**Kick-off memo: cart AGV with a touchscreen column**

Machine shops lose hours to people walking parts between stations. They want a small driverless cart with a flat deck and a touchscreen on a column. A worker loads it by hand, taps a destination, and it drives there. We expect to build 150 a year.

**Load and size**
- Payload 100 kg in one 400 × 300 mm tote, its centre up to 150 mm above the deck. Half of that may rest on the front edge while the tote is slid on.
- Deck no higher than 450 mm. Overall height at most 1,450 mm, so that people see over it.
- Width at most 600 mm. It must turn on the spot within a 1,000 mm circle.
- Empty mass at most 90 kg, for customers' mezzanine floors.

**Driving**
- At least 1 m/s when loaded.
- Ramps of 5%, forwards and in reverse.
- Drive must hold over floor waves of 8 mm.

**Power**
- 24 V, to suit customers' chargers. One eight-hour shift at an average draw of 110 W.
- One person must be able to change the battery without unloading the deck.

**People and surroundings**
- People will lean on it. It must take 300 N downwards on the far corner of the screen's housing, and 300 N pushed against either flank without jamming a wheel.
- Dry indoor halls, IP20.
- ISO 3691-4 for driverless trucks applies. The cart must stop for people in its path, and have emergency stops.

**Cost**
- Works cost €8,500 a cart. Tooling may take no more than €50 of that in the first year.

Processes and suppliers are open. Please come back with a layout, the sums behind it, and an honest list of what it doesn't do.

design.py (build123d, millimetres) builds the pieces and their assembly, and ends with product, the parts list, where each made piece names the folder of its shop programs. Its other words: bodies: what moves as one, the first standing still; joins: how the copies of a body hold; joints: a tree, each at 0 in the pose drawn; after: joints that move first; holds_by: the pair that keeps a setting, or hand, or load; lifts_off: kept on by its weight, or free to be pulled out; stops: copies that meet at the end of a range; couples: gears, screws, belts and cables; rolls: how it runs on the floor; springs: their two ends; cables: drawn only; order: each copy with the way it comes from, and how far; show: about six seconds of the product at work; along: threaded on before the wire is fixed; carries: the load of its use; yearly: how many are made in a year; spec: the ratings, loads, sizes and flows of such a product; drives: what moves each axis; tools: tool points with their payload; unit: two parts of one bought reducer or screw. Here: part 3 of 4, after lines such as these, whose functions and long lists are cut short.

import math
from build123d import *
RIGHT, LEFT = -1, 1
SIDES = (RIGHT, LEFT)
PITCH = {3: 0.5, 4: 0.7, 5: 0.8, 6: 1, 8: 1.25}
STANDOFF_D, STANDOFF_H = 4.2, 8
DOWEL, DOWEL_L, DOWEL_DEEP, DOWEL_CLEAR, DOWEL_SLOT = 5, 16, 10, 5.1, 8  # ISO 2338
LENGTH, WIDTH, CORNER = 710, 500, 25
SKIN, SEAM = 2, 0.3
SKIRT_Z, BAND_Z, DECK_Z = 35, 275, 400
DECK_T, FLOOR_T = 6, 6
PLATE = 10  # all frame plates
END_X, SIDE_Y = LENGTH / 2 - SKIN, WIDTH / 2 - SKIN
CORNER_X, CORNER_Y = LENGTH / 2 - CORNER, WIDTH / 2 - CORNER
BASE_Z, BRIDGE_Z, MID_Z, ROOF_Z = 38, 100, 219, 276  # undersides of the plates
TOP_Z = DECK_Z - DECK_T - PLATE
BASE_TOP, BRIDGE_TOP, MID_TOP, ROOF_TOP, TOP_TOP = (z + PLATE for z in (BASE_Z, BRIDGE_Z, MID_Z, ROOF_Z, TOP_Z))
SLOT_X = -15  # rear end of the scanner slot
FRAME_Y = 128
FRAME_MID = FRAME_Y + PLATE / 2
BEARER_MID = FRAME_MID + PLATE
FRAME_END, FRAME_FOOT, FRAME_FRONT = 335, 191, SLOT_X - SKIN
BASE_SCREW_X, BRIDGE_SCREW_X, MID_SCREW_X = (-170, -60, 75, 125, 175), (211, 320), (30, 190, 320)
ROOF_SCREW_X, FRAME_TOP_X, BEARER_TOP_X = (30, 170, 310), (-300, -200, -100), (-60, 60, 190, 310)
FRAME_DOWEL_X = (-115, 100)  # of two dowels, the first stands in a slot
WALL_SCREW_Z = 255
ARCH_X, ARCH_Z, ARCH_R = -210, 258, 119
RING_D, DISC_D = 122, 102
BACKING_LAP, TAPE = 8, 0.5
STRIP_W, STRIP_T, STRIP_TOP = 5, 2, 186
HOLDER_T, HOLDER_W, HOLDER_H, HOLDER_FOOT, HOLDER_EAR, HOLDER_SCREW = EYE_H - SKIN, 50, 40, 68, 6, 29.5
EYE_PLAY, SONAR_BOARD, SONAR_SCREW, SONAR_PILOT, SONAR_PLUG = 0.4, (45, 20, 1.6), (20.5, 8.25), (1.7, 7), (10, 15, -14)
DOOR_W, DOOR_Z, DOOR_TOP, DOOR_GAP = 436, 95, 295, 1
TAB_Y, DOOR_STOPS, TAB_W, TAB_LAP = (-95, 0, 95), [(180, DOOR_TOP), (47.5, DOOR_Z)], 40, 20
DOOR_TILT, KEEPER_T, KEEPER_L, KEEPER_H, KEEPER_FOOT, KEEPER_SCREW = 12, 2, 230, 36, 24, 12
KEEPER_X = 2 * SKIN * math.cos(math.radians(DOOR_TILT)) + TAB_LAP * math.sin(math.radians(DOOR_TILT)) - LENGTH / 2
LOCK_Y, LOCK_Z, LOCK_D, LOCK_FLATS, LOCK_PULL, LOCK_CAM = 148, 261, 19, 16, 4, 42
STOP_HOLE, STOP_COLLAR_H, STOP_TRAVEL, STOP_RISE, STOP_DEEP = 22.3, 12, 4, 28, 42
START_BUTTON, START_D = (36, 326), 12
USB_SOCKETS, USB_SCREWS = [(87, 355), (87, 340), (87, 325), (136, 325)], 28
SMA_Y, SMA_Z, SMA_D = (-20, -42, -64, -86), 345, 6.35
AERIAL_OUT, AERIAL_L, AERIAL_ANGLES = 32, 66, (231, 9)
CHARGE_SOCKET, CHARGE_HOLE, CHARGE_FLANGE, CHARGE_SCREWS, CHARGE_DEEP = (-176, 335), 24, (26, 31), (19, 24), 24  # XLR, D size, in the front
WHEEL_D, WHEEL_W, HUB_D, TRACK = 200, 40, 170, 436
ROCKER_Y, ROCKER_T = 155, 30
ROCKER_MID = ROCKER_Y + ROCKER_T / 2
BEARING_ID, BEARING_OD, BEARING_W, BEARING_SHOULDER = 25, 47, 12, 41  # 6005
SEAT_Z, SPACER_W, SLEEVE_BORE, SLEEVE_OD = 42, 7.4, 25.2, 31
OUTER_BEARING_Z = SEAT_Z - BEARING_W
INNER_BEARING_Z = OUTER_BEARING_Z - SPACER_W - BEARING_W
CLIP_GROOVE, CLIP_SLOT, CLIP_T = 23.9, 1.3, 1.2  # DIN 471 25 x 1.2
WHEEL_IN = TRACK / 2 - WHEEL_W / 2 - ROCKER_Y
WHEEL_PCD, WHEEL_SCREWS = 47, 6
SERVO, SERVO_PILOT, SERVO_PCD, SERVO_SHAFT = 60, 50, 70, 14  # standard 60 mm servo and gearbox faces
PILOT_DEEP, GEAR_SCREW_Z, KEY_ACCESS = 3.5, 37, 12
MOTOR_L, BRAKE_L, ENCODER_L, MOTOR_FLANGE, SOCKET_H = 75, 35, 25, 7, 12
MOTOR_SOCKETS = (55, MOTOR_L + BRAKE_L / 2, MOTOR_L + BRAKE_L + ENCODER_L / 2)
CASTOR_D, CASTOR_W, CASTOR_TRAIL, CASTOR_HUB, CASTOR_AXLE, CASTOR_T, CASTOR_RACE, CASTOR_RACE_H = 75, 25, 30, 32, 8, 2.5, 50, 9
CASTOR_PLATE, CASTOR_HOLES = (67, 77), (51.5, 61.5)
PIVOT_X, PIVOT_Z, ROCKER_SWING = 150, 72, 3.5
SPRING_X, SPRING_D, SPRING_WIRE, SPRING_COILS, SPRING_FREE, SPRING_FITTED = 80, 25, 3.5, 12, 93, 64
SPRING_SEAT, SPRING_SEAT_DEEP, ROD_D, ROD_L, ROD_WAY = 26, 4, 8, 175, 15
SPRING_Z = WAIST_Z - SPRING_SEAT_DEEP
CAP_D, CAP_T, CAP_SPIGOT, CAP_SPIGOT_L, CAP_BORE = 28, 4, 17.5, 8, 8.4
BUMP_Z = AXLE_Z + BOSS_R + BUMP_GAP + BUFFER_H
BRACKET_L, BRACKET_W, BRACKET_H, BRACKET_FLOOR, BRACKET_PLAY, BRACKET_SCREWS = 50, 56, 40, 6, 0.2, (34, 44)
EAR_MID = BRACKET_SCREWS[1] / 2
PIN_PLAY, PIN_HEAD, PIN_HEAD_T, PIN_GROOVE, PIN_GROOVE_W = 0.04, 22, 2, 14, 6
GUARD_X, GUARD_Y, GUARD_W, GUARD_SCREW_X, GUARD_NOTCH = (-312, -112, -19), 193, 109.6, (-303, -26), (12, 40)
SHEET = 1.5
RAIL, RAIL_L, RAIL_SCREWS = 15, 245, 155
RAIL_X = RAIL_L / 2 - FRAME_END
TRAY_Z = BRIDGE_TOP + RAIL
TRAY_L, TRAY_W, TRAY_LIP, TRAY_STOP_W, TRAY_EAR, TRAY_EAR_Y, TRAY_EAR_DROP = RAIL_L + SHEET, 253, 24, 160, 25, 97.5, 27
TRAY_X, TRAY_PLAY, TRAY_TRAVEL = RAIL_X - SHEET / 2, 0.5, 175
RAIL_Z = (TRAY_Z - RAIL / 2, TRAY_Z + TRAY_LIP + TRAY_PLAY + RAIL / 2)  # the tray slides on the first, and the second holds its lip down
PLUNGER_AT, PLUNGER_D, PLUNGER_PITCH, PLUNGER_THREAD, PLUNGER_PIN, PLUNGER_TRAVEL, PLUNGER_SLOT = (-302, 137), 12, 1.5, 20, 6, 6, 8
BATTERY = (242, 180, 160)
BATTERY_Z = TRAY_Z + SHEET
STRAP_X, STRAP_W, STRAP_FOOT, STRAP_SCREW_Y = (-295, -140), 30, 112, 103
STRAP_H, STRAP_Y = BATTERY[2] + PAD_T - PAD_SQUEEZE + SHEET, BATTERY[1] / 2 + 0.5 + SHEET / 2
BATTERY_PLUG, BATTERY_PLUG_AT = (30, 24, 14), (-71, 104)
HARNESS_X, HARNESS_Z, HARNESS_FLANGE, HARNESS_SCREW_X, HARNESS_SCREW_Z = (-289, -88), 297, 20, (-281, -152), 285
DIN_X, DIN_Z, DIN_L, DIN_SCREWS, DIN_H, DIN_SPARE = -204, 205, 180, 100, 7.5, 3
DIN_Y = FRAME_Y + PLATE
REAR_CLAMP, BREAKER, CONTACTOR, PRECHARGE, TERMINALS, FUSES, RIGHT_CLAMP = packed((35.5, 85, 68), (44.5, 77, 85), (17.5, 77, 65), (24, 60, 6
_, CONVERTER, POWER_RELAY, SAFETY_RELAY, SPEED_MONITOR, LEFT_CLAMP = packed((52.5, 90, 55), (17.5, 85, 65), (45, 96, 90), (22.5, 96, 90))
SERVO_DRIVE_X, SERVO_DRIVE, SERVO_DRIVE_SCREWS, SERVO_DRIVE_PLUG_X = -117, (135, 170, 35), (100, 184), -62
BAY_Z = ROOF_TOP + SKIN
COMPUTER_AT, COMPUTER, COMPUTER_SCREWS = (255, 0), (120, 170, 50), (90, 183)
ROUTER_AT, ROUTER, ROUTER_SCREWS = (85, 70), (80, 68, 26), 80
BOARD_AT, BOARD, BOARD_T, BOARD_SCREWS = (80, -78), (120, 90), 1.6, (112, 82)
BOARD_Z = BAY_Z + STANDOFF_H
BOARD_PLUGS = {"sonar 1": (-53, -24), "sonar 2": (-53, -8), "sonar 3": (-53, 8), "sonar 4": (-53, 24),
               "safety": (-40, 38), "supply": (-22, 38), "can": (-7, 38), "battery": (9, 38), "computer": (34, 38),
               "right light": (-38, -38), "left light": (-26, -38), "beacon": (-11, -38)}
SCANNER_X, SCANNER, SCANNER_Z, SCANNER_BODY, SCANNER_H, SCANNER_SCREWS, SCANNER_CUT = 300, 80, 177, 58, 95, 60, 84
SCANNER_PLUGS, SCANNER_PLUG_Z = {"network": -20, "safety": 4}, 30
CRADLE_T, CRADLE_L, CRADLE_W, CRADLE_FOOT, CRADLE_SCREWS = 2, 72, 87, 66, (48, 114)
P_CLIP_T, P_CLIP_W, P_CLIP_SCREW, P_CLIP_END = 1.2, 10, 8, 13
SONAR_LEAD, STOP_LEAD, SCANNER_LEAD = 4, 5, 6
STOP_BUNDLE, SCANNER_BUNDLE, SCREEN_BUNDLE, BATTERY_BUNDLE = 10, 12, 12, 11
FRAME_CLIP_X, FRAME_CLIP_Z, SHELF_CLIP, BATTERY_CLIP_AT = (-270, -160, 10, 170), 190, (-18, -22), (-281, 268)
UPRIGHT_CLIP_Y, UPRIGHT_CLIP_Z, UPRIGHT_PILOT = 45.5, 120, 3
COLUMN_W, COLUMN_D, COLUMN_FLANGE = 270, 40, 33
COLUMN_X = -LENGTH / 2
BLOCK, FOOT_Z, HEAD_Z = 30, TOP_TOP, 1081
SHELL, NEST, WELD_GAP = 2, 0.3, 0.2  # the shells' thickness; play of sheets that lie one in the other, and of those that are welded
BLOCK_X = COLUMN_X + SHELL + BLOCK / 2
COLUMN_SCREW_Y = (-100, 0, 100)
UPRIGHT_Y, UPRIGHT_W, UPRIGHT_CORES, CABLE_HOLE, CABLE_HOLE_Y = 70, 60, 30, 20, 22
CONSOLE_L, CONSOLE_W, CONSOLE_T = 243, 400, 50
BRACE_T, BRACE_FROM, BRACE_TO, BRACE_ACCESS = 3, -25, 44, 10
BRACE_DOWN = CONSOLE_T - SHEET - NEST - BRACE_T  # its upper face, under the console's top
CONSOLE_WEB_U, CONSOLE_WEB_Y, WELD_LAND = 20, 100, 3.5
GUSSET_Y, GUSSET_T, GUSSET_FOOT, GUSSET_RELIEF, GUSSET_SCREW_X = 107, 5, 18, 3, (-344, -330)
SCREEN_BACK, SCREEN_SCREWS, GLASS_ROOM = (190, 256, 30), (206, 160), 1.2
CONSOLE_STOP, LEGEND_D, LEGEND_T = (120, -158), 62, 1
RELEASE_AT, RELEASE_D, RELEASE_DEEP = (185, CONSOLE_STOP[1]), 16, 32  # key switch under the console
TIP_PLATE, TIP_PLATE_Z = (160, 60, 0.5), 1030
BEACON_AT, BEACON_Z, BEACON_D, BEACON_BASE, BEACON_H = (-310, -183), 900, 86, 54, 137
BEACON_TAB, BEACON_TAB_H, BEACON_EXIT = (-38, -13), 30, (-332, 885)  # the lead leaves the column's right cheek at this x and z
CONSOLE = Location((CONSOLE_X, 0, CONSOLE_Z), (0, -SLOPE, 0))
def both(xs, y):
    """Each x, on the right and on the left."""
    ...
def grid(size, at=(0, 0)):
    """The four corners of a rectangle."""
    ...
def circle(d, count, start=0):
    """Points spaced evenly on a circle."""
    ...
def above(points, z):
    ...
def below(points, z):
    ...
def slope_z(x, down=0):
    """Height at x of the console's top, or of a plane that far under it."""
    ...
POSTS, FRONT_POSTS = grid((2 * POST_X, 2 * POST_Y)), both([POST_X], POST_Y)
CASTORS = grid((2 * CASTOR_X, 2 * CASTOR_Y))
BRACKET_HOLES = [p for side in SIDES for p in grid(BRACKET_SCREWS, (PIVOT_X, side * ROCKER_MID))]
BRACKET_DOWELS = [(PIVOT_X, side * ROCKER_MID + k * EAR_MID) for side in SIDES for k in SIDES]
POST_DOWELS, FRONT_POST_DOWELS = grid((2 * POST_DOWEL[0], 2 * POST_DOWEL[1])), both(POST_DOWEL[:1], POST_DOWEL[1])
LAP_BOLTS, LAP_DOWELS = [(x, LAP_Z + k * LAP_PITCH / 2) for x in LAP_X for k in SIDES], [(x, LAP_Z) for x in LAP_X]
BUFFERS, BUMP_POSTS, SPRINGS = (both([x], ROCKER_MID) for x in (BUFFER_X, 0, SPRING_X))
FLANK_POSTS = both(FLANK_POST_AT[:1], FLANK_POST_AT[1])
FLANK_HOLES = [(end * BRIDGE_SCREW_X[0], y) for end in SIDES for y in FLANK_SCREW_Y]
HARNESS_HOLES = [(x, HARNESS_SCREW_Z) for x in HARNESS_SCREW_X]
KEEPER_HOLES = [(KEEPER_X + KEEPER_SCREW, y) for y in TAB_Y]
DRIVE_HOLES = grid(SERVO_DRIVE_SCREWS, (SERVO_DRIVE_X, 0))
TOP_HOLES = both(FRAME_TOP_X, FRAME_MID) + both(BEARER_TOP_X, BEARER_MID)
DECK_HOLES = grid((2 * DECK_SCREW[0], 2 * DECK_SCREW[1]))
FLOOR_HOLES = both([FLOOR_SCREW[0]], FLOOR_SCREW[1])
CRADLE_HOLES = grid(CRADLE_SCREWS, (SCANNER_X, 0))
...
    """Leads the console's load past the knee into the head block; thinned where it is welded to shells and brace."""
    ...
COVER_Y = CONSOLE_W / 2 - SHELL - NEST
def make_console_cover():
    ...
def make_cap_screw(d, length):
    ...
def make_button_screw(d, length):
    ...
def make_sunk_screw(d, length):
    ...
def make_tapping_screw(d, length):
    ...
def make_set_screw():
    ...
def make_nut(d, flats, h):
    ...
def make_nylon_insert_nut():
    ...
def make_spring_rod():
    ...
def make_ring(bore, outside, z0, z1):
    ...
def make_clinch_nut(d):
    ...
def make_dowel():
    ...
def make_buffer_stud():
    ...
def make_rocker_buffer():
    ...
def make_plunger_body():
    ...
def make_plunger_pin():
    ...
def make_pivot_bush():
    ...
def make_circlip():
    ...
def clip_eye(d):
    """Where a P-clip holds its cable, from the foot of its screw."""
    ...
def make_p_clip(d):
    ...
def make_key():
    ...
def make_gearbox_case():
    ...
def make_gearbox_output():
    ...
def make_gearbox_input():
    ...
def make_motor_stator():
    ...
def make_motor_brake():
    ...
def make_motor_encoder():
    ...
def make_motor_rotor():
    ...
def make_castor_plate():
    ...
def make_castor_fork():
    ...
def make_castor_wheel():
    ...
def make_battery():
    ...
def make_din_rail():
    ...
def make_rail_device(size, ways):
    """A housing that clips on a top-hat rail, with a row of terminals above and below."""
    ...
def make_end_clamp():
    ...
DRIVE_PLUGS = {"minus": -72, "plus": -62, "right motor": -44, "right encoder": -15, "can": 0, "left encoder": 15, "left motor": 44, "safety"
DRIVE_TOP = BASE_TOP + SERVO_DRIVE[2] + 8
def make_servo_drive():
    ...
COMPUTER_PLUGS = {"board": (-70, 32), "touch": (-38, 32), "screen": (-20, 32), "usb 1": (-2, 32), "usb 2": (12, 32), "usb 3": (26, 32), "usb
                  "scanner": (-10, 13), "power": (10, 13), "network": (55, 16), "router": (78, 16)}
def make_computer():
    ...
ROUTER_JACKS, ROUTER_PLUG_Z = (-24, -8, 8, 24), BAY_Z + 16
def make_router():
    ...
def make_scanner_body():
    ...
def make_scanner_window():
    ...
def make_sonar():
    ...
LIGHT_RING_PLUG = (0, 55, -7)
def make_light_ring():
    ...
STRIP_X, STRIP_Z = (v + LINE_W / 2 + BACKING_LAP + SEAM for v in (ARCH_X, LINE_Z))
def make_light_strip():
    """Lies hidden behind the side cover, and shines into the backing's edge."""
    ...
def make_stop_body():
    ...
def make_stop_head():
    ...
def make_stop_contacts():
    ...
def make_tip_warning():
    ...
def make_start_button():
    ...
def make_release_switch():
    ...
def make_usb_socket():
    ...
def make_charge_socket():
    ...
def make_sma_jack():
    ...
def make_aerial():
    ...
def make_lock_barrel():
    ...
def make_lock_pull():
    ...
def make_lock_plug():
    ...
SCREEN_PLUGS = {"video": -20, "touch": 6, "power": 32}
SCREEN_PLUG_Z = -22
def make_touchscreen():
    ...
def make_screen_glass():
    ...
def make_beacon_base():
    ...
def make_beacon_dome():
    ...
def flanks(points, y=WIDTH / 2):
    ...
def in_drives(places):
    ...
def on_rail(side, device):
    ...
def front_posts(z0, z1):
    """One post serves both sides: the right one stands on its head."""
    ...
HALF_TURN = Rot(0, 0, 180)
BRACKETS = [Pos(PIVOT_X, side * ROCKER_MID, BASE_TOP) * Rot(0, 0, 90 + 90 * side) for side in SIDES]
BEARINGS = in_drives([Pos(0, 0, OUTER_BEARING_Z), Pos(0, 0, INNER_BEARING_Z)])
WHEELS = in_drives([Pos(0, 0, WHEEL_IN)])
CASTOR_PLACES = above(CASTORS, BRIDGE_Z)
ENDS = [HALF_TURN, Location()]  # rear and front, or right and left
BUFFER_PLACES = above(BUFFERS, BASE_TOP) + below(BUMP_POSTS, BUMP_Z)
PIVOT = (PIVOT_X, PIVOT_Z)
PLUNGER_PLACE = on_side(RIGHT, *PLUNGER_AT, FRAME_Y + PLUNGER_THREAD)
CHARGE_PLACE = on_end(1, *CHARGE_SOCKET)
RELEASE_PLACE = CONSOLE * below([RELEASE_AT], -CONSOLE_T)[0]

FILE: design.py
LIGHT_RINGS = flanks([(ARCH_X, ARCH_Z)], SIDE_Y - TAPE - SKIN)
START_PLACE = on_end(-1, *START_BUTTON)
UPRIGHTS = [Location((BLOCK_X, -UPRIGHT_Y, HEAD_Z), (180, 0, 0)), Pos(BLOCK_X, UPRIGHT_Y, FOOT_Z + BLOCK)]  # the right one stands on its head
FRAME_CLIPS = [Location(Plane((x, side * FRAME_Y, FRAME_CLIP_Z), x_dir=(0, 0, -1), z_dir=(0, -side, 0))) for side in SIDES for x in FRAME_CLIP_X]
BATTERY_CLIP = on_side(RIGHT, *BATTERY_CLIP_AT, DIN_Y)
HARNESS_SCREWS = [on_side(-side, x, z, SHEET - FRAME_Y) for side in SIDES for x, z in HARNESS_HOLES]
SCANNER_CLIP = Location(Plane((*SHELF_CLIP, MID_Z), x_dir=(0, -1, 0), z_dir=(0, 0, -1)))
STOP_CLIPS, SCREEN_CLIPS = ([Location(Plane((BLOCK_X + BLOCK / 2 + 2 * P_CLIP_T, side * UPRIGHT_CLIP_Y, FOOT_Z + BLOCK + z), x_dir=(0, side, 0), z_dir=(-1, 0, 0)))
                             for z in UPRIGHT_CLIPS] for side in SIDES)  # their eyes hang between the uprights

if __name__ == "__main__":
    cap, button, sunk = make_cap_screw, make_button_screw, make_sunk_screw
    m3x10, m4x8, m4x10, m5x8, m8x12 = button(3, 10), button(4, 8), button(4, 10), button(5, 8), button(8, 12)
    m5x20, m6x16, m6x20, m6x30, dowel = sunk(5, 20), sunk(6, 16), sunk(6, 20), sunk(6, 30), make_dowel()

    def copies(piece, places):
        return [place * piece for place in places]

    assembly = Compound(children=[
        Pos(0, 0, BASE_Z) * make_base_plate(),  # Base plate-1
        *copies(make_side_frame(), [upright(side, FRAME_Y, PLATE) for side in SIDES]),  # Side frame
        *copies(make_castor_bridge(), [Pos(0, 0, BRIDGE_Z) * end for end in ENDS]),  # Castor bridge

        *copies(make_flank_rail(), [Pos(0, 0, BRIDGE_Z - PLATE) * end for end in ENDS]),  # Flank rail
        Pos(0, 0, MID_Z) * make_mid_plate(),  # Mid plate-1
        Pos(0, 0, MID_TOP) * make_slot_floor(),  # Slot floor-1
        Location(Plane.YZ.offset(FRAME_FRONT)) * make_slot_wall(),  # Slot wall-1
        Pos(0, 0, ROOF_Z) * make_slot_roof(),  # Slot roof-1
        *copies(make_deck_bearer(), [upright(side, FRAME_Y + PLATE, PLATE) for side in SIDES]),  # Deck bearer
        Pos(0, 0, TOP_Z) * make_top_frame(),  # Top frame-1
        Pos(0, 0, TOP_TOP) * make_deck(),  # Deck-1
        Pos(-CORNER_X, -CORNER_Y, BASE_TOP) * HALF_TURN * make_right_rear_post(),  # Right rear post-1
        Pos(-CORNER_X, CORNER_Y, BASE_TOP) * HALF_TURN * make_left_rear_post(),  # Left rear post-1
        *copies(make_lower_front_post(), front_posts(BASE_TOP, MID_Z)),  # Lower front post
        *copies(make_upper_front_post(), front_posts(ROOF_TOP, TOP_Z)),  # Upper front post
        *copies(dowel, above(both(FRAME_DOWEL_X, FRAME_MID), BASE_TOP - DOWEL_L / 2)),  # Frame dowel
        *copies(dowel, flanks(LAP_DOWELS, FRAME_Y + PLATE - DOWEL_L / 2)),  # Bearer dowel
        *copies(dowel, above(POST_DOWELS, BASE_TOP - DOWEL_L / 2) + above(FRONT_POST_DOWELS, ROOF_TOP - DOWEL_L / 2)),  # Post dowel
        *copies(button(5, 20), below(both(BASE_SCREW_X, FRAME_MID), BASE_Z)),  # Base screw
        *copies(button(5, 20), [end * p for end in ENDS for p in below(both(BRIDGE_SCREW_X, FRAME_MID), BRIDGE_Z)]),  # Bridge screw
        *copies(button(5, 18), [end * p for end in ENDS for p in below(FLANK_HOLES, BRIDGE_Z - PLATE)]),  # Flank rail screw
        *copies(m5x20, above(both(MID_SCREW_X, FRAME_MID), MID_TOP)),  # Mid plate screw
        *copies(m5x20, below(both(ROOF_SCREW_X, BEARER_MID), ROOF_Z)),  # Roof screw
        *copies(m5x20, above(TOP_HOLES, TOP_TOP)),  # Top frame screw
        *copies(m6x20, below(POSTS, BASE_Z) + below(FRONT_POSTS, ROOF_Z)),  # Post screw
        *copies(cap(8, 20), flanks(LAP_BOLTS, FRAME_Y + 2 * PLATE)),  # Bearer bolt
        *copies(m6x30, above(FRONT_POSTS, MID_TOP + FLOOR_T) + above(POSTS, DECK_Z)),  # Corner screw
        *copies(m6x16, above(FLOOR_HOLES, MID_TOP + FLOOR_T) + above(DECK_HOLES, DECK_Z)),  # Deck screw
        *copies(button(5, 12), [on_end(1, side * FRAME_MID, WALL_SCREW_Z, SLOT_X) for side in SIDES]),  # Wall screw

        Pos(-LENGTH / 2, 0, 0) * HALF_TURN * make_rear_surround(),  # Rear surround-1
        Pos(LENGTH / 2, 0, 0) * make_front_band(),  # Front band-1
        Pos(LENGTH / 2, 0, 0) * make_front_cover(),  # Front cover-1
        *copies(make_side_band(), [upright(side, SIDE_Y, SKIN) for side in SIDES]),  # Side band
        *copies(make_side_cover(), [upright(side, SIDE_Y, SKIN) for side in SIDES]),  # Side cover
        *copies(make_light_guide(), [upright(side, SIDE_Y, SKIN) for side in SIDES]),  # Light guide
        *copies(make_light_backing(), [upright(side, SIDE_Y - TAPE - SKIN, SKIN) for side in SIDES]),  # Light backing
        *copies(make_light_tape(), [upright(side, SIDE_Y - TAPE, TAPE) for side in SIDES]),  # Light tape
        *copies(make_side_disc(), flanks([(ARCH_X, ARCH_Z)], SIDE_Y)),  # Side disc
        *copies(make_light_ring(), LIGHT_RINGS),  # Light ring
        *copies(make_light_strip(), [upright(side, SIDE_Y - STRIP_T, STRIP_T) for side in SIDES]),  # Light strip
        *copies(m3x10, flanks(BAND_SCREWS + COVER_SCREWS)),  # Side screw
        *copies(m3x10, on_rear(REAR_SCREWS)),  # Rear screw
        *copies(m3x10, [on_end(1, y, z) for y, z in FRONT_BAND_SCREWS + FRONT_COVER_SCREWS]),  # Front screw
        *copies(make_sonar_holder(), SONARS),  # Sonar holder
        *copies(make_sonar(), SONARS),  # Sonar
        *copies(make_tapping_screw(2.2, 6.5), [place * p for place in SONARS for p in below(SONAR_HOLES, -HOLDER_T - SONAR_BOARD[2])]),  # Sonar screw
        *copies(cap(3, 12), above(HOLDER_HOLES, BASE_TOP + HOLDER_EAR)),  # Holder screw

        on_end(-1, 0, 0, END_X) * make_door(),  # Door-1
        *copies(make_door_tab(), [on_end(-1, y, DOOR_Z, END_X - SKIN) for y in TAB_Y]),  # Door tab
        *copies(make_door_tab(), [on_end(-1, side * y, z, END_X - SKIN) for y, z in DOOR_STOPS for side in SIDES]),  # Door stop
        Pos(KEEPER_X, 0, BASE_TOP) * make_door_keeper(),  # Door keeper-1
        *copies(m4x10, above(KEEPER_HOLES, BASE_TOP + KEEPER_T)),  # Keeper screw
        *copies(make_lock_barrel(), LOCKS),  # Lock barrel
        *copies(make_lock_pull(), LOCKS),  # Lock pull
        *copies(make_nut(LOCK_D, 22, 3), [lock * Pos(0, 0, -SKIN - 3) for lock in LOCKS]),  # Lock nut
        *copies(make_lock_plug(), LOCKS),  # Lock plug
        STOPS[0] * make_stop_body(),  # Rear stop body-1
        STOPS[1] * make_stop_body(),  # Console stop body-1
        *copies(make_stop_head(), STOPS),  # Stop button head
        *copies(make_ring(22, 29, -6, 0), [stop * Pos(0, 0, -t) for stop, t in zip(STOPS, STOP_PANELS)]),  # Stop button nut
        *copies(make_stop_contacts(), STOPS),  # Stop button contacts
        STOPS[1] * make_ring(STOP_HOLE, LEGEND_D, -LEGEND_T, 0),  # Stop legend disc-1
        START_PLACE * make_start_button(),  # Start button-1
        START_PLACE * Pos(0, 0, -SKIN - 2) * make_nut(START_D, 14, 2),  # Start button nut-1
        *copies(make_usb_socket(), on_rear(USB_SOCKETS)),  # USB socket
        CHARGE_PLACE * make_charge_socket(),  # Charging socket-1
        *copies(button(3, 8), on_rear(USB_HOLES) + [CHARGE_PLACE * p for p in above(CHARGE_HOLES, 0)]),  # Socket screw
        *copies(make_sma_jack(), JACKS),  # Aerial jack
        *copies(make_nut(SMA_D, 8, 2), JACKS),  # Jack nut
        *copies(make_aerial(), [jack * Rot(0, 0, 180 - a) for jack, a in zip(JACKS[::3], AERIAL_ANGLES)]),  # Aerial

        *copies(make_pivot_bracket(), BRACKETS),  # Pivot bracket
        *copies(dowel, above(BRACKET_DOWELS, BASE_TOP - DOWEL_L / 2)),  # Bracket dowel
        *copies(button(6, 20), below(BRACKET_HOLES, BASE_Z)),  # Bracket screw
        *copies(make_pivot_pin(), flanks([PIVOT], ROCKER_MID + BRACKET_W / 2)),  # Pivot pin
        *copies(make_set_screw(), above(both([PIVOT_X], ROCKER_MID + EAR_MID), PIVOT_Z + PIN_GROOVE / 2 + 10)),  # Pin set screw
        *copies(make_rocker(), [upright(side, ROCKER_Y, ROCKER_T) for side in SIDES]),  # Rocker
        *copies(make_pivot_bush(), [on_side(side * k, *PIVOT, k * ROCKER_MID + ROCKER_T / 2) for side in SIDES for k in (1, -1)]),  # Pivot bush
        *copies(make_spring_rod(), above(SPRINGS, BASE_Z + ROD_L)),  # Spring rod
        *copies(make_nut(ROD_D, 13, 4), above(SPRINGS, BASE_TOP)),  # Rod nut
        *copies(make_rocker_spring(), above(SPRINGS, SPRING_Z)),  # Rocker spring
        *copies(make_spring_cap(), above(SPRINGS, SPRING_Z + SPRING_FITTED)),  # Spring cap
        *copies(make_nylon_insert_nut(), above(SPRINGS, SPRING_Z + SPRING_FITTED + CAP_T)),  # Spring nut
        *copies(make_bump_post(), above(BUMP_POSTS, BUMP_Z)),  # Bump post
        *copies(make_bump_post(), above(FLANK_POSTS, BUMP_Z)),  # Flank post
        *copies(m6x20, above(BUMP_POSTS + FLANK_POSTS, MID_TOP)),  # Bump post screw
        *copies(make_rocker_buffer(), BUFFER_PLACES),  # Rocker buffer
        *copies(make_buffer_stud(), BUFFER_PLACES),  # Buffer stud
        *copies(make_bearing_housing(), DRIVES),  # Bearing housing
        *copies(make_ring(32.2, BEARING_OD, 0, BEARING_W), BEARINGS),  # Bearing outer ring
        *copies(make_ring(BEARING_ID, 32, 0, BEARING_W), BEARINGS),  # Bearing inner ring
        *copies(make_inner_spacer(), in_drives([Pos(0, 0, OUTER_BEARING_Z - SPACER_W)])),  # Inner spacer
        *copies(make_bearing_spacer(), [place * Pos(0, 0, -SPACER_W) for place in BEARINGS]),  # Bearing spacer
        *copies(make_axle(), DRIVES),  # Axle
        *copies(make_circlip(), in_drives([Pos(0, 0, INNER_BEARING_Z - CLIP_T)])),  # Circlip
        *copies(make_key(), DRIVES),  # Key
        *copies(make_gearbox_case(), DRIVES),  # Gearbox case
        *copies(make_gearbox_output(), DRIVES),  # Gearbox output
        *copies(make_gearbox_input(), DRIVES),  # Gearbox input
        *copies(cap(4, 10), in_drives([HUB_SCREW])),  # Hub clamp screw
        *copies(cap(5, 45), in_drives(above(SERVO_HOLES, GEAR_SCREW_Z))),  # Gearbox screw
        *copies(make_motor_stator(), MOTORS),  # Motor stator
        *copies(make_motor_rotor(), MOTORS),  # Motor rotor
        *copies(make_motor_brake(), MOTORS),  # Motor brake
        *copies(make_motor_encoder(), MOTORS),  # Motor encoder
        *copies(cap(5, 16), [motor * p for motor in MOTORS for p in below(SERVO_HOLES, -MOTOR_FLANGE)]),  # Motor screw
        *copies(make_wheel_hub(), WHEELS),  # Wheel hub
        *copies(make_tyre(), WHEELS),  # Tyre
        *copies(m6x20, in_drives(above(circle(WHEEL_PCD, WHEEL_SCREWS), WHEEL_IN + WHEEL_W))),  # Wheel screw
        *copies(make_wheel_guard(), above(both([0], GUARD_Y), 0)),  # Wheel guard
        *copies(m4x10, [Pos(x, side * GUARD_Y, z + SHEET) for side in SIDES for x, z in zip(GUARD_SCREW_X, (BRIDGE_TOP, MID_TOP))]),  # Guard screw

        *copies(make_castor_plate(), CASTOR_PLACES),  # Castor plate
        *copies(make_castor_fork(), CASTOR_PLACES),  # Castor fork
        *copies(make_castor_wheel(), CASTOR_PLACES),  # Castor wheel
        *copies(m8x12, below([p for at in CASTORS for p in grid(CASTOR_HOLES, at)], BRIDGE_Z - CASTOR_T)),  # Castor screw

        *copies(make_tray_rail(), [on_side(-side, RAIL_X, z, RAIL / 2 - FRAME_Y) for side in SIDES for z in RAIL_Z]),  # Tray rail
        *copies(sunk(5, 25), [on_side(-side, x, z, RAIL - FRAME_Y) for side in SIDES for x, z in RAIL_HOLES]),  # Rail screw
        Pos(TRAY_X, 0, TRAY_Z) * make_battery_tray(),  # Battery tray-1
        *copies(make_clinch_nut(5), below(STRAP_HOLES, TRAY_Z)),  # Tray nut
        Pos(TRAY_X, 0, BATTERY_Z) * make_battery(),  # Battery-1
        *copies(make_battery_strap(), [Pos(x, 0, BATTERY_Z) for x in STRAP_X]),  # Battery strap
        *copies(make_strap_pad(), [Pos(x, 0, BATTERY_Z + STRAP_H - SHEET) for x in STRAP_X]),  # Strap pad
        *copies(m5x8, above(STRAP_HOLES, BATTERY_Z + SHEET)),  # Strap screw
        *copies(button(5, 12), [on_end(-1, side * TRAY_EAR_Y, BRIDGE_Z + PLATE / 2, FRAME_END + SHEET) for side in SIDES]),  # Tray screw
        PLUNGER_PLACE * make_plunger_body(),  # Plunger body-1
        PLUNGER_PLACE * make_plunger_pin(),  # Plunger pin-1
        on_side(RIGHT, *PLUNGER_AT, FRAME_Y + PLATE) * make_nut(PLUNGER_D, 18, 6),  # Plunger nut-1
        make_harness_shelf(),  # Harness shelf-1
        *copies(m4x8, HARNESS_SCREWS),  # Harness shelf screw

        *copies(make_din_rail(), flanks([(DIN_X, DIN_Z)], DIN_Y)),  # DIN rail
        *copies(m5x8, flanks(DIN_HOLES, DIN_Y + 1)),  # DIN rail screw
        on_rail(RIGHT, BREAKER) * make_rail_device(BREAKER, 2),  # Main breaker-1
        on_rail(RIGHT, CONTACTOR) * make_rail_device(CONTACTOR, 4),  # Contactor-1
        on_rail(RIGHT, PRECHARGE) * make_rail_device(PRECHARGE, 2),  # Precharge relay-1
        on_rail(RIGHT, TERMINALS) * make_rail_device(TERMINALS, 2),  # Power terminals-1
        on_rail(RIGHT, FUSES) * make_rail_device(FUSES, 4),  # Fuse terminals-1
        on_rail(LEFT, CONVERTER) * make_rail_device(CONVERTER, 6),  # Converter-1
        on_rail(LEFT, POWER_RELAY) * make_rail_device(POWER_RELAY, 3),  # Power relay-1
        on_rail(LEFT, SAFETY_RELAY) * make_rail_device(SAFETY_RELAY, 8),  # Safety relay-1
        on_rail(LEFT, SPEED_MONITOR) * make_rail_device(SPEED_MONITOR, 4),  # Speed monitor-1
        *copies(make_end_clamp(), [on_rail(side, clamp) for side, front in zip(SIDES, (RIGHT_CLAMP, LEFT_CLAMP)) for clamp in (front, REAR_CLAMP)]),  # End clamp
        Pos(SERVO_DRIVE_X, 0, BASE_TOP) * make_servo_drive(),  # Servo drive-1
        *copies(m4x10, above(DRIVE_HOLES, BASE_TOP + 2)),  # Drive screw
        Pos(0, 0, ROOF_TOP) * make_electronics_plate(),  # Electronics plate-1
        *copies(make_clinch_nut(4), below(UNIT_HOLES, ROOF_TOP)),  # Plate nut
        *copies(make_ring(3, STANDOFF_D, 0, STANDOFF_H + SKIN), above(BOARD_HOLES, ROOF_TOP)),  # Standoff
        *copies(m4x10, above(PLATE_HOLES, BAY_Z)),  # Plate screw
        Pos(*COMPUTER_AT, BAY_Z) * make_computer(),  # Computer-1
        Pos(*ROUTER_AT, BAY_Z) * make_router(),  # Router-1
        *copies(m4x8, above(UNIT_HOLES, BAY_Z + 2)),  # Unit screw
        Pos(*BOARD_AT, BOARD_Z) * make_control_board(),  # Control board-1
        *copies(button(3, 8), above(BOARD_HOLES, BOARD_Z + BOARD_T)),  # Board screw
        Pos(SCANNER_X, 0, SCANNER_Z) * make_scanner_bracket(),  # Scanner bracket-1
        *copies(button(5, 10), below(CRADLE_HOLES, MID_Z - CRADLE_T)),  # Scanner bracket screw
        Pos(SCANNER_X, 0, SCANNER_Z) * make_scanner_body(),  # Laser scanner-1
        Pos(SCANNER_X, 0, SCANNER_Z) * make_scanner_window(),  # Scanner window-1
        *copies(m4x8, below([(SCANNER_X + x, y) for x, y in SCANNER_HOLES], SCANNER_Z - CRADLE_T)),  # Scanner screw
        *copies(make_p_clip(SONAR_LEAD), FRAME_CLIPS),  # Sonar lead clip
        SCANNER_CLIP * make_p_clip(SCANNER_BUNDLE),  # Scanner lead clip-1
        BATTERY_CLIP * make_p_clip(BATTERY_BUNDLE),  # Battery lead clip-1
        *copies(m4x8, [clip * Pos(0, 0, 2 * P_CLIP_T) for clip in FRAME_CLIPS + [SCANNER_CLIP, BATTERY_CLIP]]),  # Clip screw

        *copies(make_column_block(), [Pos(BLOCK_X, 0, z) for z in BLOCK_Z]),  # Column block
        *copies(make_upright(), UPRIGHTS),  # Upright
        *copies(cap(8, 60), below(MAST_HOLES, TOP_Z)),  # Foot bolt
        *copies(cap(8, 50), above(MAST_HOLES, HEAD_Z + BLOCK)),  # Head bolt
        *copies(make_p_clip(STOP_BUNDLE), STOP_CLIPS),  # Stop lead clip
        *copies(make_p_clip(SCREEN_BUNDLE), SCREEN_CLIPS),  # Screen lead clip
        *copies(make_tapping_screw(3.9, 9.5), [clip * Rot(180, 0, 0) for clip in STOP_CLIPS + SCREEN_CLIPS]),  # Upright screw
        Pos(COLUMN_X, 0, 0) * make_column_shell(),  # Column shell-1
        Pos(COLUMN_X, 0, 0) * make_column_cover(),  # Column cover-1
        on_end(-1, 0, TIP_PLATE_Z) * make_tip_warning(),  # Tip warning-1
        Pos(*BEACON_AT, BEACON_Z) * make_beacon_bracket(),  # Beacon bracket-1
        *copies(m4x10, on_rear([(y, z) for y in COLUMN_SCREW_Y for z in BLOCK_Z])),  # Column rear screw
        *copies(m4x10, flanks([(BLOCK_X, z) for z in BLOCK_Z], COLUMN_W / 2)),  # Column side screw
        CONSOLE * make_console_shell(),  # Console shell-1
        CONSOLE * Pos(0, 0, -BRACE_DOWN - BRACE_T) * make_console_brace(),  # Console brace-1
        *copies(make_console_web(), [CONSOLE * on_end(side, 0, 0, side * (CONSOLE_WEB_U + SHELL / 2) - SHELL / 2) for side in SIDES]),  # Console web
        *copies(make_knee_gusset(), [upright(side, GUSSET_Y - PLATE / 2, PLATE) for side in SIDES]),  # Knee gusset
        *copies(cap(6, 40), below(both(GUSSET_SCREW_X, GUSSET_Y), HEAD_Z)),  # Gusset screw
        CONSOLE * make_console_cover(),  # Console cover-1
        RELEASE_PLACE * make_release_switch(),  # Release key switch-1
        RELEASE_PLACE * Pos(0, 0, -SHEET - 3) * make_nut(RELEASE_D, 19, 3),  # Release switch nut-1
        *copies(make_clinch_nut(4), [p * Rot(180, 0, 0) for p in console_sides(COVER_Y - SHEET)]),  # Cover nut
        *copies(m4x8, console_sides(CONSOLE_W / 2)),  # Console screw
        SCREEN_PLACE * make_touchscreen(),  # Touchscreen-1
        SCREEN_PLACE * make_screen_glass(),  # Screen glass-1
        *copies(m4x8, [SCREEN_PLACE * p for p in below(grid(SCREEN_SCREWS), -SHELL)]),  # Screen screw
        Pos(*BEACON_AT, BEACON_Z) * make_beacon_base(),  # Beacon base-1
        Pos(*BEACON_AT, BEACON_Z) * make_beacon_dome(),  # Beacon dome-1
        *copies(m4x10, below(BEACON_HOLES, BEACON_Z - SHELL)),  # Beacon screw
    ])

# ---------------------------------------------------------------- harness

def lead(d, finish, *corners, ends_on="frame"):
    """A cable along straight runs, with a bend of 3.5 diameters' radius at each corner."""
    points = [Vector(p) for p in corners]
    ways = [(b - a).normalized() for a, b in zip(points, points[1:])]
    through = [(points[0], ways[0])]
    for corner, come, go in zip(points[1:], ways, ways[1:]):
        back = max(3.5 * d * math.tan(math.radians(come.get_angle(go) / 2)), d)
        through += [(corner - come * back, come), (corner + go * back, go)]
    through.append((points[-1], ways[-1]))
    return {"d": d, "finish": finish, "through": [[ends_on if k >= len(through) - 3 else "frame", [round(v, 2) for v in p], [round(v, 3) for v in way]] for k, (p, way) in enumerate(through)]}


def at_z(point, z):
    return (point[0], point[1], z)


def arch(d, finish, start, z, *rest, **more):
    """A cable that leaves its plug upright, runs level at z over the given (x, y), and meets the last point upright."""
    return lead(d, finish, start, at_z(start, z), *[at_z(p, z) for p in rest], rest[-1], **more)


def terminal(side, device, way, dx, y):
    """A terminal in the top (1) or bottom (-1) of a device on the rail."""
    return (device[0] + dx, side * y, DIN_Z + way * device[2] / 2)


def board_plug(name):
    return (BOARD_AT[0] + BOARD_PLUGS[name][0], BOARD_AT[1] + BOARD_PLUGS[name][1], BOARD_Z + BOARD_T)


def from_board(name, z):
    return board_plug(name), at_z(board_plug(name), z)


def drive_plug(name):
    return (SERVO_DRIVE_PLUG_X, DRIVE_PLUGS[name], DRIVE_TOP)


def computer_plug(name, out=0):
    return (COMPUTER_AT[0] - COMPUTER[0] / 2 - 4 - out, COMPUTER_PLUGS[name][0], BAY_Z + COMPUTER_PLUGS[name][1])


def spot(place, *local):
    return tuple((place * Pos(*local)).position)


def sonar_plugs(place, key):
    return sorted((spot(place, k * SONAR_PLUG[0], *SONAR_PLUG[1:]) for k in SIDES), key=key)


def up_column(y, z, clips, d, aside=0, ahead=0):
    """From z through the foot block, the clips of size d and the head block."""
    clip_x, clip_y, _ = spot(clips[0], *clip_eye(d))
    x, held, foot, reach = BLOCK_X + ahead, (clip_x + ahead, clip_y + aside), FOOT_Z + BLOCK, UPRIGHT_CLIP_Z - 25
    return [(x, y, z), (x, y, foot + 15), (*held, foot + reach), (*held, HEAD_Z - reach), (x, y, HEAD_Z - 15), (x, y, slope_z(x, CONSOLE_T / 2))]


def along_frame(side, *xs):
    """Points on the line of the clips inside a side frame."""
    _, y, z = spot(FRAME_CLIPS[-1], *clip_eye(SONAR_LEAD))
    return [(x, side * y, z) for x in xs]


def down_to(plug, z):
    return at_z(plug, z), plug


def from_scanner(name, aside, z):
    """From a socket of the scanner through the clip under the mid plate, and up the duct to z."""
    plug = (SCANNER_X - SCANNER / 2 - 1.5, SCANNER_PLUGS[name], SCANNER_Z + SCANNER_PLUG_Z)
    _, y, level = spot(SCANNER_CLIP, *clip_eye(SCANNER_BUNDLE))
    return [plug, (230, *plug[1:]), (190, y + aside, level), (DUCT_X, y + aside, level), (DUCT_X, y + aside, z)]


def from_battery(lane, z):
    """From the battery's plug round a hanging loop, which pays out the tray's whole travel, and up through the clip to z; three lanes side by side."""
    x, y, level = TRAY_X - (BATTERY[0] + BATTERY_PLUG[2]) / 2, BATTERY_PLUG_AT[0] - BATTERY_PLUG[0] / 2, BATTERY_Z + BATTERY_PLUG_AT[1] + 7 * lane
    eye_x, eye_y, eye_z = spot(BATTERY_CLIP, *clip_eye(BATTERY_BUNDLE))
    held, aside = (eye_x + 2.6 * lane, eye_y - 1.4 + 4.6 * (lane == 0)), -6.5 * lane
    return [(x, y, level), (x, aside - 178, level), (x, aside - 178, 158), (-303 - aside, aside - 196, 158), (-303 - aside, aside - 196, 222),
            (*held, eye_z - (18 if lane else 26)), (*held, z)]


def motor_socket(motor, k):
    return spot(motor, 0, SERVO / 2 + SOCKET_H, -MOTOR_SOCKETS[k])


def screen_plug(name):
    return [spot(SCREEN_PLACE, -SCREEN_BACK[0] / 2 - out, SCREEN_PLUGS[name], SCREEN_PLUG_Z) for out in (20, 1)]


RED, BLACK, ORANGE, GREEN, GREY, YELLOW, BLUE = (f"{colour} plastic" for colour in ("red", "black", "orange", "green", "grey", "yellow", "blue"))
HARNESS_TOP = HARNESS_Z + SHEET
DUCT_X = -52
FLANK_SONARS = [sonar_plugs(place, lambda p: abs(p[0])) for place in SONARS[:4]]  # rear right, front right, rear left, front left
END_SONARS = [sonar_plugs(SONARS[k], lambda p: abs(p[1])) for k in (4, 6, 5, 7)]
RING_PLUGS = [spot(place, *LIGHT_RING_PLUG) for place in LIGHT_RINGS]

POWER_LEADS = [
    *[lead(5, finish, *from_battery(lane, 293), *down_to(terminal(RIGHT, BREAKER, 1, 9 * lane, 185), 293)) for finish, lane in ((RED, -1), (BLACK, 1))],
    arch(5, RED, terminal(RIGHT, BREAKER, -1, -9, 152), 138, terminal(RIGHT, TERMINALS, -1, -6, 152)),
    arch(5, BLACK, terminal(RIGHT, BREAKER, -1, 9, 161), 138, terminal(RIGHT, TERMINALS, -1, 6, 161)),
    arch(5, RED, terminal(RIGHT, TERMINALS, -1, -6, 170), 138, terminal(RIGHT, CONTACTOR, -1, -11, 170)),
    arch(5, RED, terminal(RIGHT, TERMINALS, -1, -6, 181), 150, terminal(RIGHT, FUSES, -1, 4, 181)),
    arch(5, BLACK, terminal(RIGHT, TERMINALS, -1, 6, 172), 150, terminal(RIGHT, FUSES, -1, 13, 172)),
    arch(5, RED, terminal(RIGHT, CONTACTOR, 1, -11, 165), 266, (-80, -165), drive_plug("plus")),
    arch(5, BLACK, terminal(RIGHT, TERMINALS, 1, 6, 186), 256, (SERVO_DRIVE_PLUG_X, -186), drive_plug("minus")),
    *[arch(3, RED, terminal(RIGHT, CONTACTOR, way, -11, 191), DIN_Z + way * 53, terminal(RIGHT, PRECHARGE, way, 0, 191)) for way in (-1, 1)],
    lead(7, GREY, spot(CHARGE_PLACE, 0, -3, -CHARGE_DEEP), at_z(terminal(RIGHT, FUSES, 1, 9, 176), CHARGE_SOCKET[1] - 3), terminal(RIGHT, FUSES, 1, 9, 176)),
    arch(6, GREY, terminal(RIGHT, FUSES, 1, -9, 176), 308.5, (POWER_RELAY[0], -176), terminal(LEFT, POWER_RELAY, 1, 0, 165)),
    arch(4.5, GREY, terminal(LEFT, POWER_RELAY, -1, 0, 165), 138, terminal(LEFT, CONVERTER, -1, 0, 165)),
    arch(5, GREY, terminal(LEFT, POWER_RELAY, -1, 0, 178), 134, terminal(LEFT, SAFETY_RELAY, -1, 6, 178)),
    arch(5, GREY, terminal(LEFT, POWER_RELAY, 1, 0, 191), 347.5, (POWER_RELAY[0], board_plug("supply")[1]), board_plug("supply")),
    lead(5, GREY, terminal(LEFT, CONVERTER, 1, -5, 165), *[(CONVERTER[0] - 5, y, HARNESS_TOP + 2.5) for y in (165, 10)], computer_plug("power")),
    lead(5, GREY, terminal(LEFT, CONVERTER, 1, 10, 165), *[(CONVERTER[0] + 10, y, 347.5) for y in (165, 26.5)], *up_column(26.5, 347.5, SCREEN_CLIPS, SCREEN_BUNDLE, 3.5), *screen_plug("power")),
]
MOTOR_LEADS = [arch(d, finish, drive_plug(f"{name} {use}"), z, motor_socket(motor, k), ends_on=f"{name} rocker")
               for name, motor in zip(("right", "left"), MOTORS) for use, d, finish, z, k in (("motor", 7, ORANGE, 172, 0), ("encoder", 6, GREEN, 198, 2))]
BRAKE_LEADS = [lead(4, BLACK, start, at_z(start, z), (-85, start[1], z), (-85, side * 29, z), (-85, side * 29, 185), *down_to(motor_socket(motor, 1), 185), ends_on=f"{name} rocker")
               for name, side, motor, start, z in zip(("right", "left"), SIDES, MOTORS, [terminal(LEFT, SAFETY_RELAY, 1, 19, y) for y in (153, 163)], (272.5, 267.5))]
STOP_LEADS = [
    lead(STOP_LEAD, YELLOW, terminal(LEFT, SAFETY_RELAY, 1, -5, 153), *[(SAFETY_RELAY[0] - 5, y, 332.5) for y in (153, -153)], spot(STOPS[0], 5, 4, -STOP_DEEP)),
    lead(STOP_LEAD, YELLOW, spot(STOPS[0], -19, 5, -33), (-322, -100, 362), *up_column(-CABLE_HOLE_Y - 3, 362, STOP_CLIPS, STOP_BUNDLE, -2.3),
         spot(CONSOLE, 14, -CABLE_HOLE_Y - 3, -30), spot(CONSOLE, 14, -80, -34), spot(CONSOLE, 60, CONSOLE_STOP[1] + 5, -34), spot(STOPS[1], -19, 5, -31)),
    lead(SCANNER_LEAD, YELLOW, *from_scanner("safety", 3, 308.5), (-68, 28, 308.5), (SAFETY_RELAY[0] + 13, 28, 308.5), *down_to(terminal(LEFT, SAFETY_RELAY, 1, 13, 175), 308.5)),
    lead(4, YELLOW, spot(CHARGE_PLACE, 0, 5, -CHARGE_DEEP), (290, CHARGE_SOCKET[0], 349), (290, 210, 349), *down_to(terminal(LEFT, SAFETY_RELAY, 1, 14, 210), 349)),
    arch(5, BLUE, terminal(LEFT, SAFETY_RELAY, 1, -17, 200), 308.5, terminal(RIGHT, CONTACTOR, 1, 19.5, 153)),
    arch(3.5, BLUE, terminal(LEFT, SAFETY_RELAY, 1, -11, 188), 308.5, terminal(RIGHT, PRECHARGE, 1, -4, 154)),
    arch(5, BLUE, terminal(LEFT, SAFETY_RELAY, 1, 2, 200), HARNESS_TOP + 2.5, (SAFETY_RELAY[0] + 2, DRIVE_PLUGS["safety"]), drive_plug("safety")),
    lead(6, GREEN, drive_plug("speed"), at_z(drive_plug("speed"), 245), (SERVO_DRIVE_PLUG_X, 185, 245), (-110, 185, 282), *down_to(terminal(LEFT, SPEED_MONITOR, 1, 0, 185), 282)),
    arch(5, GREY, terminal(LEFT, SAFETY_RELAY, 1, 7, 212), 332.5, (SAFETY_RELAY[0] + 7, board_plug("safety")[1]), board_plug("safety")),
    lead(4, GREY, spot(START_PLACE, 0, 0, -22), (-312, *START_BUTTON), (-290, 70, 308.5), (-230, 110, 308.5), *down_to(terminal(LEFT, POWER_RELAY, 1, -6, 178), 308.5)),
    lead(4, YELLOW, terminal(LEFT, SAFETY_RELAY, 1, 19, 190), (SAFETY_RELAY[0] + 19, 190, 356), (-305, 190, 356), (-305, 122, 356), (-305, 100, 367), (-305, 5, 367),
         *up_column(-CABLE_HOLE_Y + 3, 367, STOP_CLIPS, STOP_BUNDLE, 2.7), spot(CONSOLE, 14, -CABLE_HOLE_Y + 3, -39), spot(CONSOLE, 14, -80, -41), spot(CONSOLE, 75, -185, -41),
         *[spot(CONSOLE, u, y, -22) for u, y in ((150, -185), (RELEASE_AT[0], -185), (RELEASE_AT[0], RELEASE_AT[1] - RELEASE_D / 2))]),
]
SIGNAL_LEADS = [
    arch(4, BLUE, board_plug("can"), 340, drive_plug("can")),
    lead(4, BLUE, *from_battery(0, HARNESS_TOP + 2), (-296, -62, HARNESS_TOP + 2), (-130, -62, HARNESS_TOP + 2), (-90, -62, 323), (40, -62, 323), *reversed(from_board("battery", 323))),
    lead(4, BLACK, *from_board("computer", computer_plug("board")[2]), computer_plug("board", 30), computer_plug("board")),
    lead(3, GREY, *from_board("beacon", 358), (-200, -CABLE_HOLE_Y, 358), *up_column(-CABLE_HOLE_Y, 358, STOP_CLIPS, STOP_BUNDLE, 0.5, 3.3)[:3],
         (-323.5, -32, 840), (-319.75, -32, BEACON_EXIT[1]), (-319.75, -105, BEACON_EXIT[1]), (BEACON_EXIT[0], -133, BEACON_EXIT[1]),
         at_z(BEACON_AT, BEACON_EXIT[1]), at_z(BEACON_AT, BEACON_Z)),  # passes between the right upright and the column's cover
    lead(4, GREY, *from_board("right light", 326), (ARCH_X - 4, -116, 326), (ARCH_X, -215, RING_PLUGS[0][2]), RING_PLUGS[0]),
    lead(4, GREY, *from_board("left light", 368), (ARCH_X - 6, -116, 368), (ARCH_X - 6, 95, 368), (ARCH_X, 210, RING_PLUGS[1][2]), RING_PLUGS[1]),
    *[lead(1.5, finish, *[(STRIP_X + STRIP_W / 2 + dx, side * (SIDE_Y - STRIP_T - 1.3), z) for z in (ARCH_Z - RING_D / 2 + 2, STRIP_TOP - 4)])
      for side in SIDES for finish, dx in ((RED, -1), (BLACK, 1))],  # from the ring's pads on to the strip
    lead(SCANNER_LEAD, BLUE, *from_scanner("network", -3, 301), computer_plug("scanner")),
    lead(7, BLACK, computer_plug("screen"), computer_plug("screen", 30), (60, 18, 358), *up_column(18, 358, SCREEN_CLIPS, SCREEN_BUNDLE, -2.5), *screen_plug("video")),
    lead(3.5, BLACK, computer_plug("touch"), computer_plug("touch", 20), (60, 24, 375), *up_column(24, 375, SCREEN_CLIPS, SCREEN_BUNDLE, 1.3, 4), *screen_plug("touch")),
    *[lead(5, BLUE, computer_plug(name), (ROUTER_AT[0] + ROUTER[0] / 2 + 4, *computer_plug(name)[1:])) for name in ("network", "router")],
    *[lead(4, BLACK, spot(place, 0, 0, -30), *dodge, (-60, y, place.position.Z), computer_plug(f"usb {k + 1}", 30), computer_plug(f"usb {k + 1}"))
      for k, (place, y, dodge) in enumerate(zip(on_rear(USB_SOCKETS), (87, 87, 87, 112), ((), (), (), ((-310, 136, 325), (-292, 112, 325)))))],
    *[lead(2.8, BLACK, (ROUTER_AT[0] - ROUTER[0] / 2 - 8, ROUTER_AT[1] - y, ROUTER_PLUG_Z), (0, ROUTER_AT[1] - y, ROUTER_PLUG_Z), (-150, 56 - y, 316),
           (-215, 40 - y, 316), (-290, jack.position.Y, SMA_Z), spot(jack, 0, 0, -14)) for y, jack in zip(ROUTER_JACKS, JACKS)],
]
SONAR_LEADS = [
    lead(SONAR_LEAD, GREY, *from_board("sonar 1", 316), (-52, -102, 316), (-52, -102, 236), *along_frame(RIGHT, -110, -310), *down_to(END_SONARS[0][0], 160)),
    lead(SONAR_LEAD, GREY, *from_board("sonar 2", 316), (-48, -86, 316), (-48, -86, 200), *along_frame(RIGHT, -12, 210), (245, -118, 170), *down_to(FLANK_SONARS[1][0], 170)),
    lead(SONAR_LEAD, GREY, *from_board("sonar 3", 316), (-44, -70, 316), (-44, -70, 236), (-44, 86, 236), (-44, 86, 200), *along_frame(LEFT, -12, 210), (245, 118, 170),
         *down_to(FLANK_SONARS[3][0], 170)),
    lead(SONAR_LEAD, GREY, *from_board("sonar 4", 316), (-76, -54, 316), (-76, -54, 240), (-76, 102, 240), *along_frame(LEFT, -120, -310), *down_to(END_SONARS[2][0], 160)),
    *[arch(SONAR_LEAD, GREY, flank[1], 128, end[1]) for flank, end in zip(FLANK_SONARS, END_SONARS)],
]


# ---------------------------------------------------------------- product

def some(name, first, last=None):
    """Copies 1 to first, or first to last."""
    return [f"{name}-{k}" for k in (range(1, first + 1) if last is None else range(first, last + 1))]


def share(name, count, k):
    """The k-th lot of so many copies."""
    return some(name, (k - 1) * count + 1, k * count)


def put(what, way=None, travel=40):
    what = [what] if isinstance(what, str) else what
    return {"put": what, "from": list(way), "travel": travel} if way else {"put": what}


def made(material, finish, *names, **more):
    return {name: {"folder": name.lower().replace(" ", "_"), "material": material, "finish": finish, **more} for name in names}


def bought(name, what, finish, grams, material="plastic", **more):
    return {name: {"bought": what, "finish": finish, "material": material, "grams": grams, **more}}


def standard(what, *names, finish="stainless steel"):
    return {name: {"bought": what, "finish": finish} for name in names}


def thread(d, start, end, male=False, pitch=None):
    return {"male": male, "d": d, "pitch": pitch or PITCH[d], "from": list(start), "to": list(end)}


def unit_way(place, *local):
    return tuple(round(v, 4) for v in (place * Pos(*local)).position - place.position)


OVER, UNDER, AHEAD, BEHIND = (0, 0, 1), (0, 0, -1), (1, 0, 0), (-1, 0, 0)
FACE, BACK, UPHILL = unit_way(CONSOLE, 0, 0, 1), unit_way(CONSOLE, 0, 0, -1), unit_way(CONSOLE, 1, 0, 0)
HANDS = [(1, "right", RIGHT), (2, "left", LEFT)]
CASTOR_NAMES = ["rear right", "front right", "rear left", "front left"]
STOP_NAMES = ["Rear", "Console"]
ALU, ALU_SHEET, ALU_PROFILE, STEEL_SHEET = "aluminium 6061-T6", "aluminium 5052-H32", "aluminium 6063-T6", "steel DC01"
PAINT_RED, PAINT_BLACK = "#c8241a paint", "#161618 paint"
MOTOR = "servo motor 60 mm, 24 V 200 W, 3000 rpm, 0.64 N m, with 1.3 N m brake and 2500-line encoder"
GEARBOX = "right-angle planetary gearbox 60 mm, 25:1, 40 N m"
CASTOR = "swivel castor 100 high with 77 x 67 plate and 75 x 25 polyurethane wheel, 75 kg"
STOP = "emergency stop switch for a 22 mm hole, fluted 40 mm mushroom, turn to release, 2 NC"
LOCK = "cam lock 19 mm with finger pull and cranked cam 42, keyed alike"
LASER = "safety laser scanner 270 degrees, PL d, protective field 5 m, four fields chosen by two input pairs, two OSSD outputs, Ethernet, 24 V 6 W"
PANEL = "panel-mount touchscreen 10.4 inch, 12 V 10 W"
BEACON = "LED warning beacon 24 V 3 W, amber, with buzzer and three M4 inserts"
START = "metal push button 12 mm, 1 NO"
RELEASE = "key switch 16 mm, 2 positions, 1 NO + 1 NC, key held in the second position"
JACK = "SMA bulkhead jack with pigtail"
BUFFER = "rubber stop buffer 25 x 15, 55 Shore A, with stud M6 x 10"
PLUNGER = "index plunger M12x1.5, pin 6, travel 6, with rest position"


def drive_steps(k, name, side):
    out, inward = (0, side, 0), (0, -side, 0)
    two = lambda piece, n: f"{piece}-{2 * k - 2 + n}"
    bearing = lambda n: [two("Bearing outer ring", n), two("Bearing inner ring", n)]
    return [
        {"group": f"{name} gearbox", "steps": [put([f"Gearbox {part}-{k}" for part in ("case", "output", "input")]), put(f"Key-{k}", AHEAD, 10)]},
        {"group": f"{name} wheel", "steps": [put(f"Wheel hub-{k}"), {"put": [f"Tyre-{k}"], "in_place": "poured"}]},
        {"group": f"{name} hub", "steps": [  # the axle stands on its flange, and the press bears on the inner rings only
            put(f"Bearing housing-{k}"), put(f"Axle-{k}", out, 45), put(bearing(1), inward, 45), put(f"Inner spacer-{k}", inward, 35),
            put(two("Bearing spacer", 1), inward, 35), put(bearing(2), inward, 30), put(f"Circlip-{k}", inward, 15), put(two("Bearing spacer", 2), inward, 15)]},
        {"group": f"{name} drive", "steps": [
            put(f"Rocker-{k}"), put(two("Pivot bush", 1), out, 15), put(two("Pivot bush", 2), inward, 15),
            put(f"@{name} hub", out, 35), put(f"@{name} gearbox", inward, 40),
            put(share("Gearbox screw", 4, k), out, 90), put([f"Motor {part}-{k}" for part in ("stator", "rotor", "brake", "encoder")], AHEAD, 35),
            put(share("Motor screw", 4, k), AHEAD, 150), put(f"Hub clamp screw-{k}", unit_way(DRIVES[k - 1] * HUB_SCREW, 0, 0, 1), 45)]},
        {"group": f"{name} bracket", "steps": [put(f"Pivot bracket-{k}"), put(share("Bracket dowel", 2, k), UNDER, 15)]},
        put(f"@{name} bracket", OVER), put(share("Bracket screw", 4, k), UNDER, 25),
        put(f"Spring rod-{k}", OVER, 15), put(f"Rod nut-{k}", OVER, ROD_L),
        put(f"@{name} drive", OVER, ROD_L), put(f"Pivot pin-{k}", out, 110), put(f"Pin set screw-{k}", OVER, 15),
        put(f"Rocker spring-{k}", OVER, 110), put(f"Spring cap-{k}", OVER, 55), put(f"Spring nut-{k}", OVER, 45),
        put(f"@{name} wheel", out, 45), put(share("Wheel screw", WHEEL_SCREWS, k), out, 25),
    ]


ON_RAILS = {RIGHT: ["End clamp-1", "Fuse terminals-1", "Power terminals-1", "Precharge relay-1", "Contactor-1", "Main breaker-1", "End clamp-2"],
            LEFT: ["End clamp-3", "Speed monitor-1", "Safety relay-1", "Power relay-1", "Converter-1", "End clamp-4"]}
POST_NAMES = ["Right rear post-1", "Lower front post-1", "Left rear post-1", "Lower front post-2", "Upper front post-1", "Upper front post-2"]


def frame_steps(k, name, side):
    out, inward = (0, side, 0), (0, -side, 0)
    return [{"group": f"{name} frame", "steps": [
        put(f"Side frame-{k}"), put(share("Frame dowel", 2, k), UNDER, 15), put(share("Tray rail", 2, k), inward, 20), put(share("Rail screw", 4, k), inward, 30),
        put(f"DIN rail-{k}", out, 20), put(share("DIN rail screw", 2, k), out, 20), *[put(device, BEHIND, 200) for device in ON_RAILS[side]],
        put(share("Sonar lead clip", 4, k), inward, 10), put(share("Clip screw", 4, k), inward, 15)]},
        put(f"@{name} frame", OVER, 200), put(share("Base screw", len(BASE_SCREW_X), k), UNDER, 25)]


def castor_steps(k, at):
    screws = zip(share("Castor screw", 4, k), grid(CASTOR_HOLES))
    return [put([f"Castor {part}-{k}" for part in ("plate", "fork", "wheel")], UNDER, 110),
            *[{"put": [screw], "path": [[0, 0, -14], [0, math.copysign(10, y), 0], [0, 0, -90]]} for screw, (_, y) in screws]]


def stop_steps(k, out, inward):
    return [put([f"{STOP_NAMES[k - 1]} stop body-1", f"Stop button head-{k}"], out, 30), put(f"Stop button nut-{k}", inward, 60), put(f"Stop button contacts-{k}", inward, 60)]


def skin_steps(k, name, side):
    out, inward, count = (0, side, 0), (0, -side, 0), len(BAND_SCREWS + COVER_SCREWS)
    return [{"group": f"{name} cover", "steps": [put(f"Side cover-{k}"), put(f"Light tape-{k}", inward, 10), put(f"Light backing-{k}", inward, 10),
                                                 put(f"Light guide-{k}", out, 10), put(f"Side disc-{k}", out, 10), put(f"Light ring-{k}", inward, 10),
                                                 put(f"Light strip-{k}", inward, 10)]},
            put(f"@{name} cover", out, 30), put(f"Side band-{k}", out, 30), put(share("Side screw", count, k), out, 15)]


ORDER = [
    put("Base plate-1"), *[put([f"Buffer stud-{k}", f"Rocker buffer-{k}"], OVER, 15) for k in range(1, len(BUFFERS) + 1)],
    put("Servo drive-1", OVER), put(some("Drive screw", 4), OVER, 45), put("Door keeper-1", OVER), put(some("Keeper screw", len(KEEPER_HOLES)), OVER, 50),
    *[step for hand in HANDS for step in drive_steps(*hand)],
    *[step for hand in HANDS for step in frame_steps(*hand)],
    put("Battery lead clip-1", (0, RIGHT, 0), 20), put("Clip screw-10", (0, RIGHT, 0), 15),
    put("Castor bridge-1", BEHIND, 170), put("Castor bridge-2", AHEAD, 170), put(some("Bridge screw", 8), UNDER, 70),
    *[{"group": f"sonar {k}", "steps": [put(f"Sonar holder-{k}"), put(f"Sonar-{k}", unit_way(place, 0, 0, -1), 15),
                                        put(share("Sonar screw", 2, k), unit_way(place, 0, 0, -1), 12)]} for k, place in enumerate(SONARS, 1)],
    *[put(f"@sonar {k}", unit_way(place, 0, 0, 1), 30) for k, place in enumerate(SONARS, 1)], put(some("Holder screw", 16), OVER, 50),
    *[put(f"Flank rail-{k}", (0, side, 0), 100) for k, _, side in HANDS], put(some("Flank rail screw", 8), UNDER, 60),
    *[step for k, at in enumerate(CASTORS, 1) for step in castor_steps(k, at)],
    *[{"group": f"post {k}", "steps": [put(post), put(f"Post dowel-{k}", UNDER, 15)]} for k, post in enumerate(POST_NAMES, 1)],
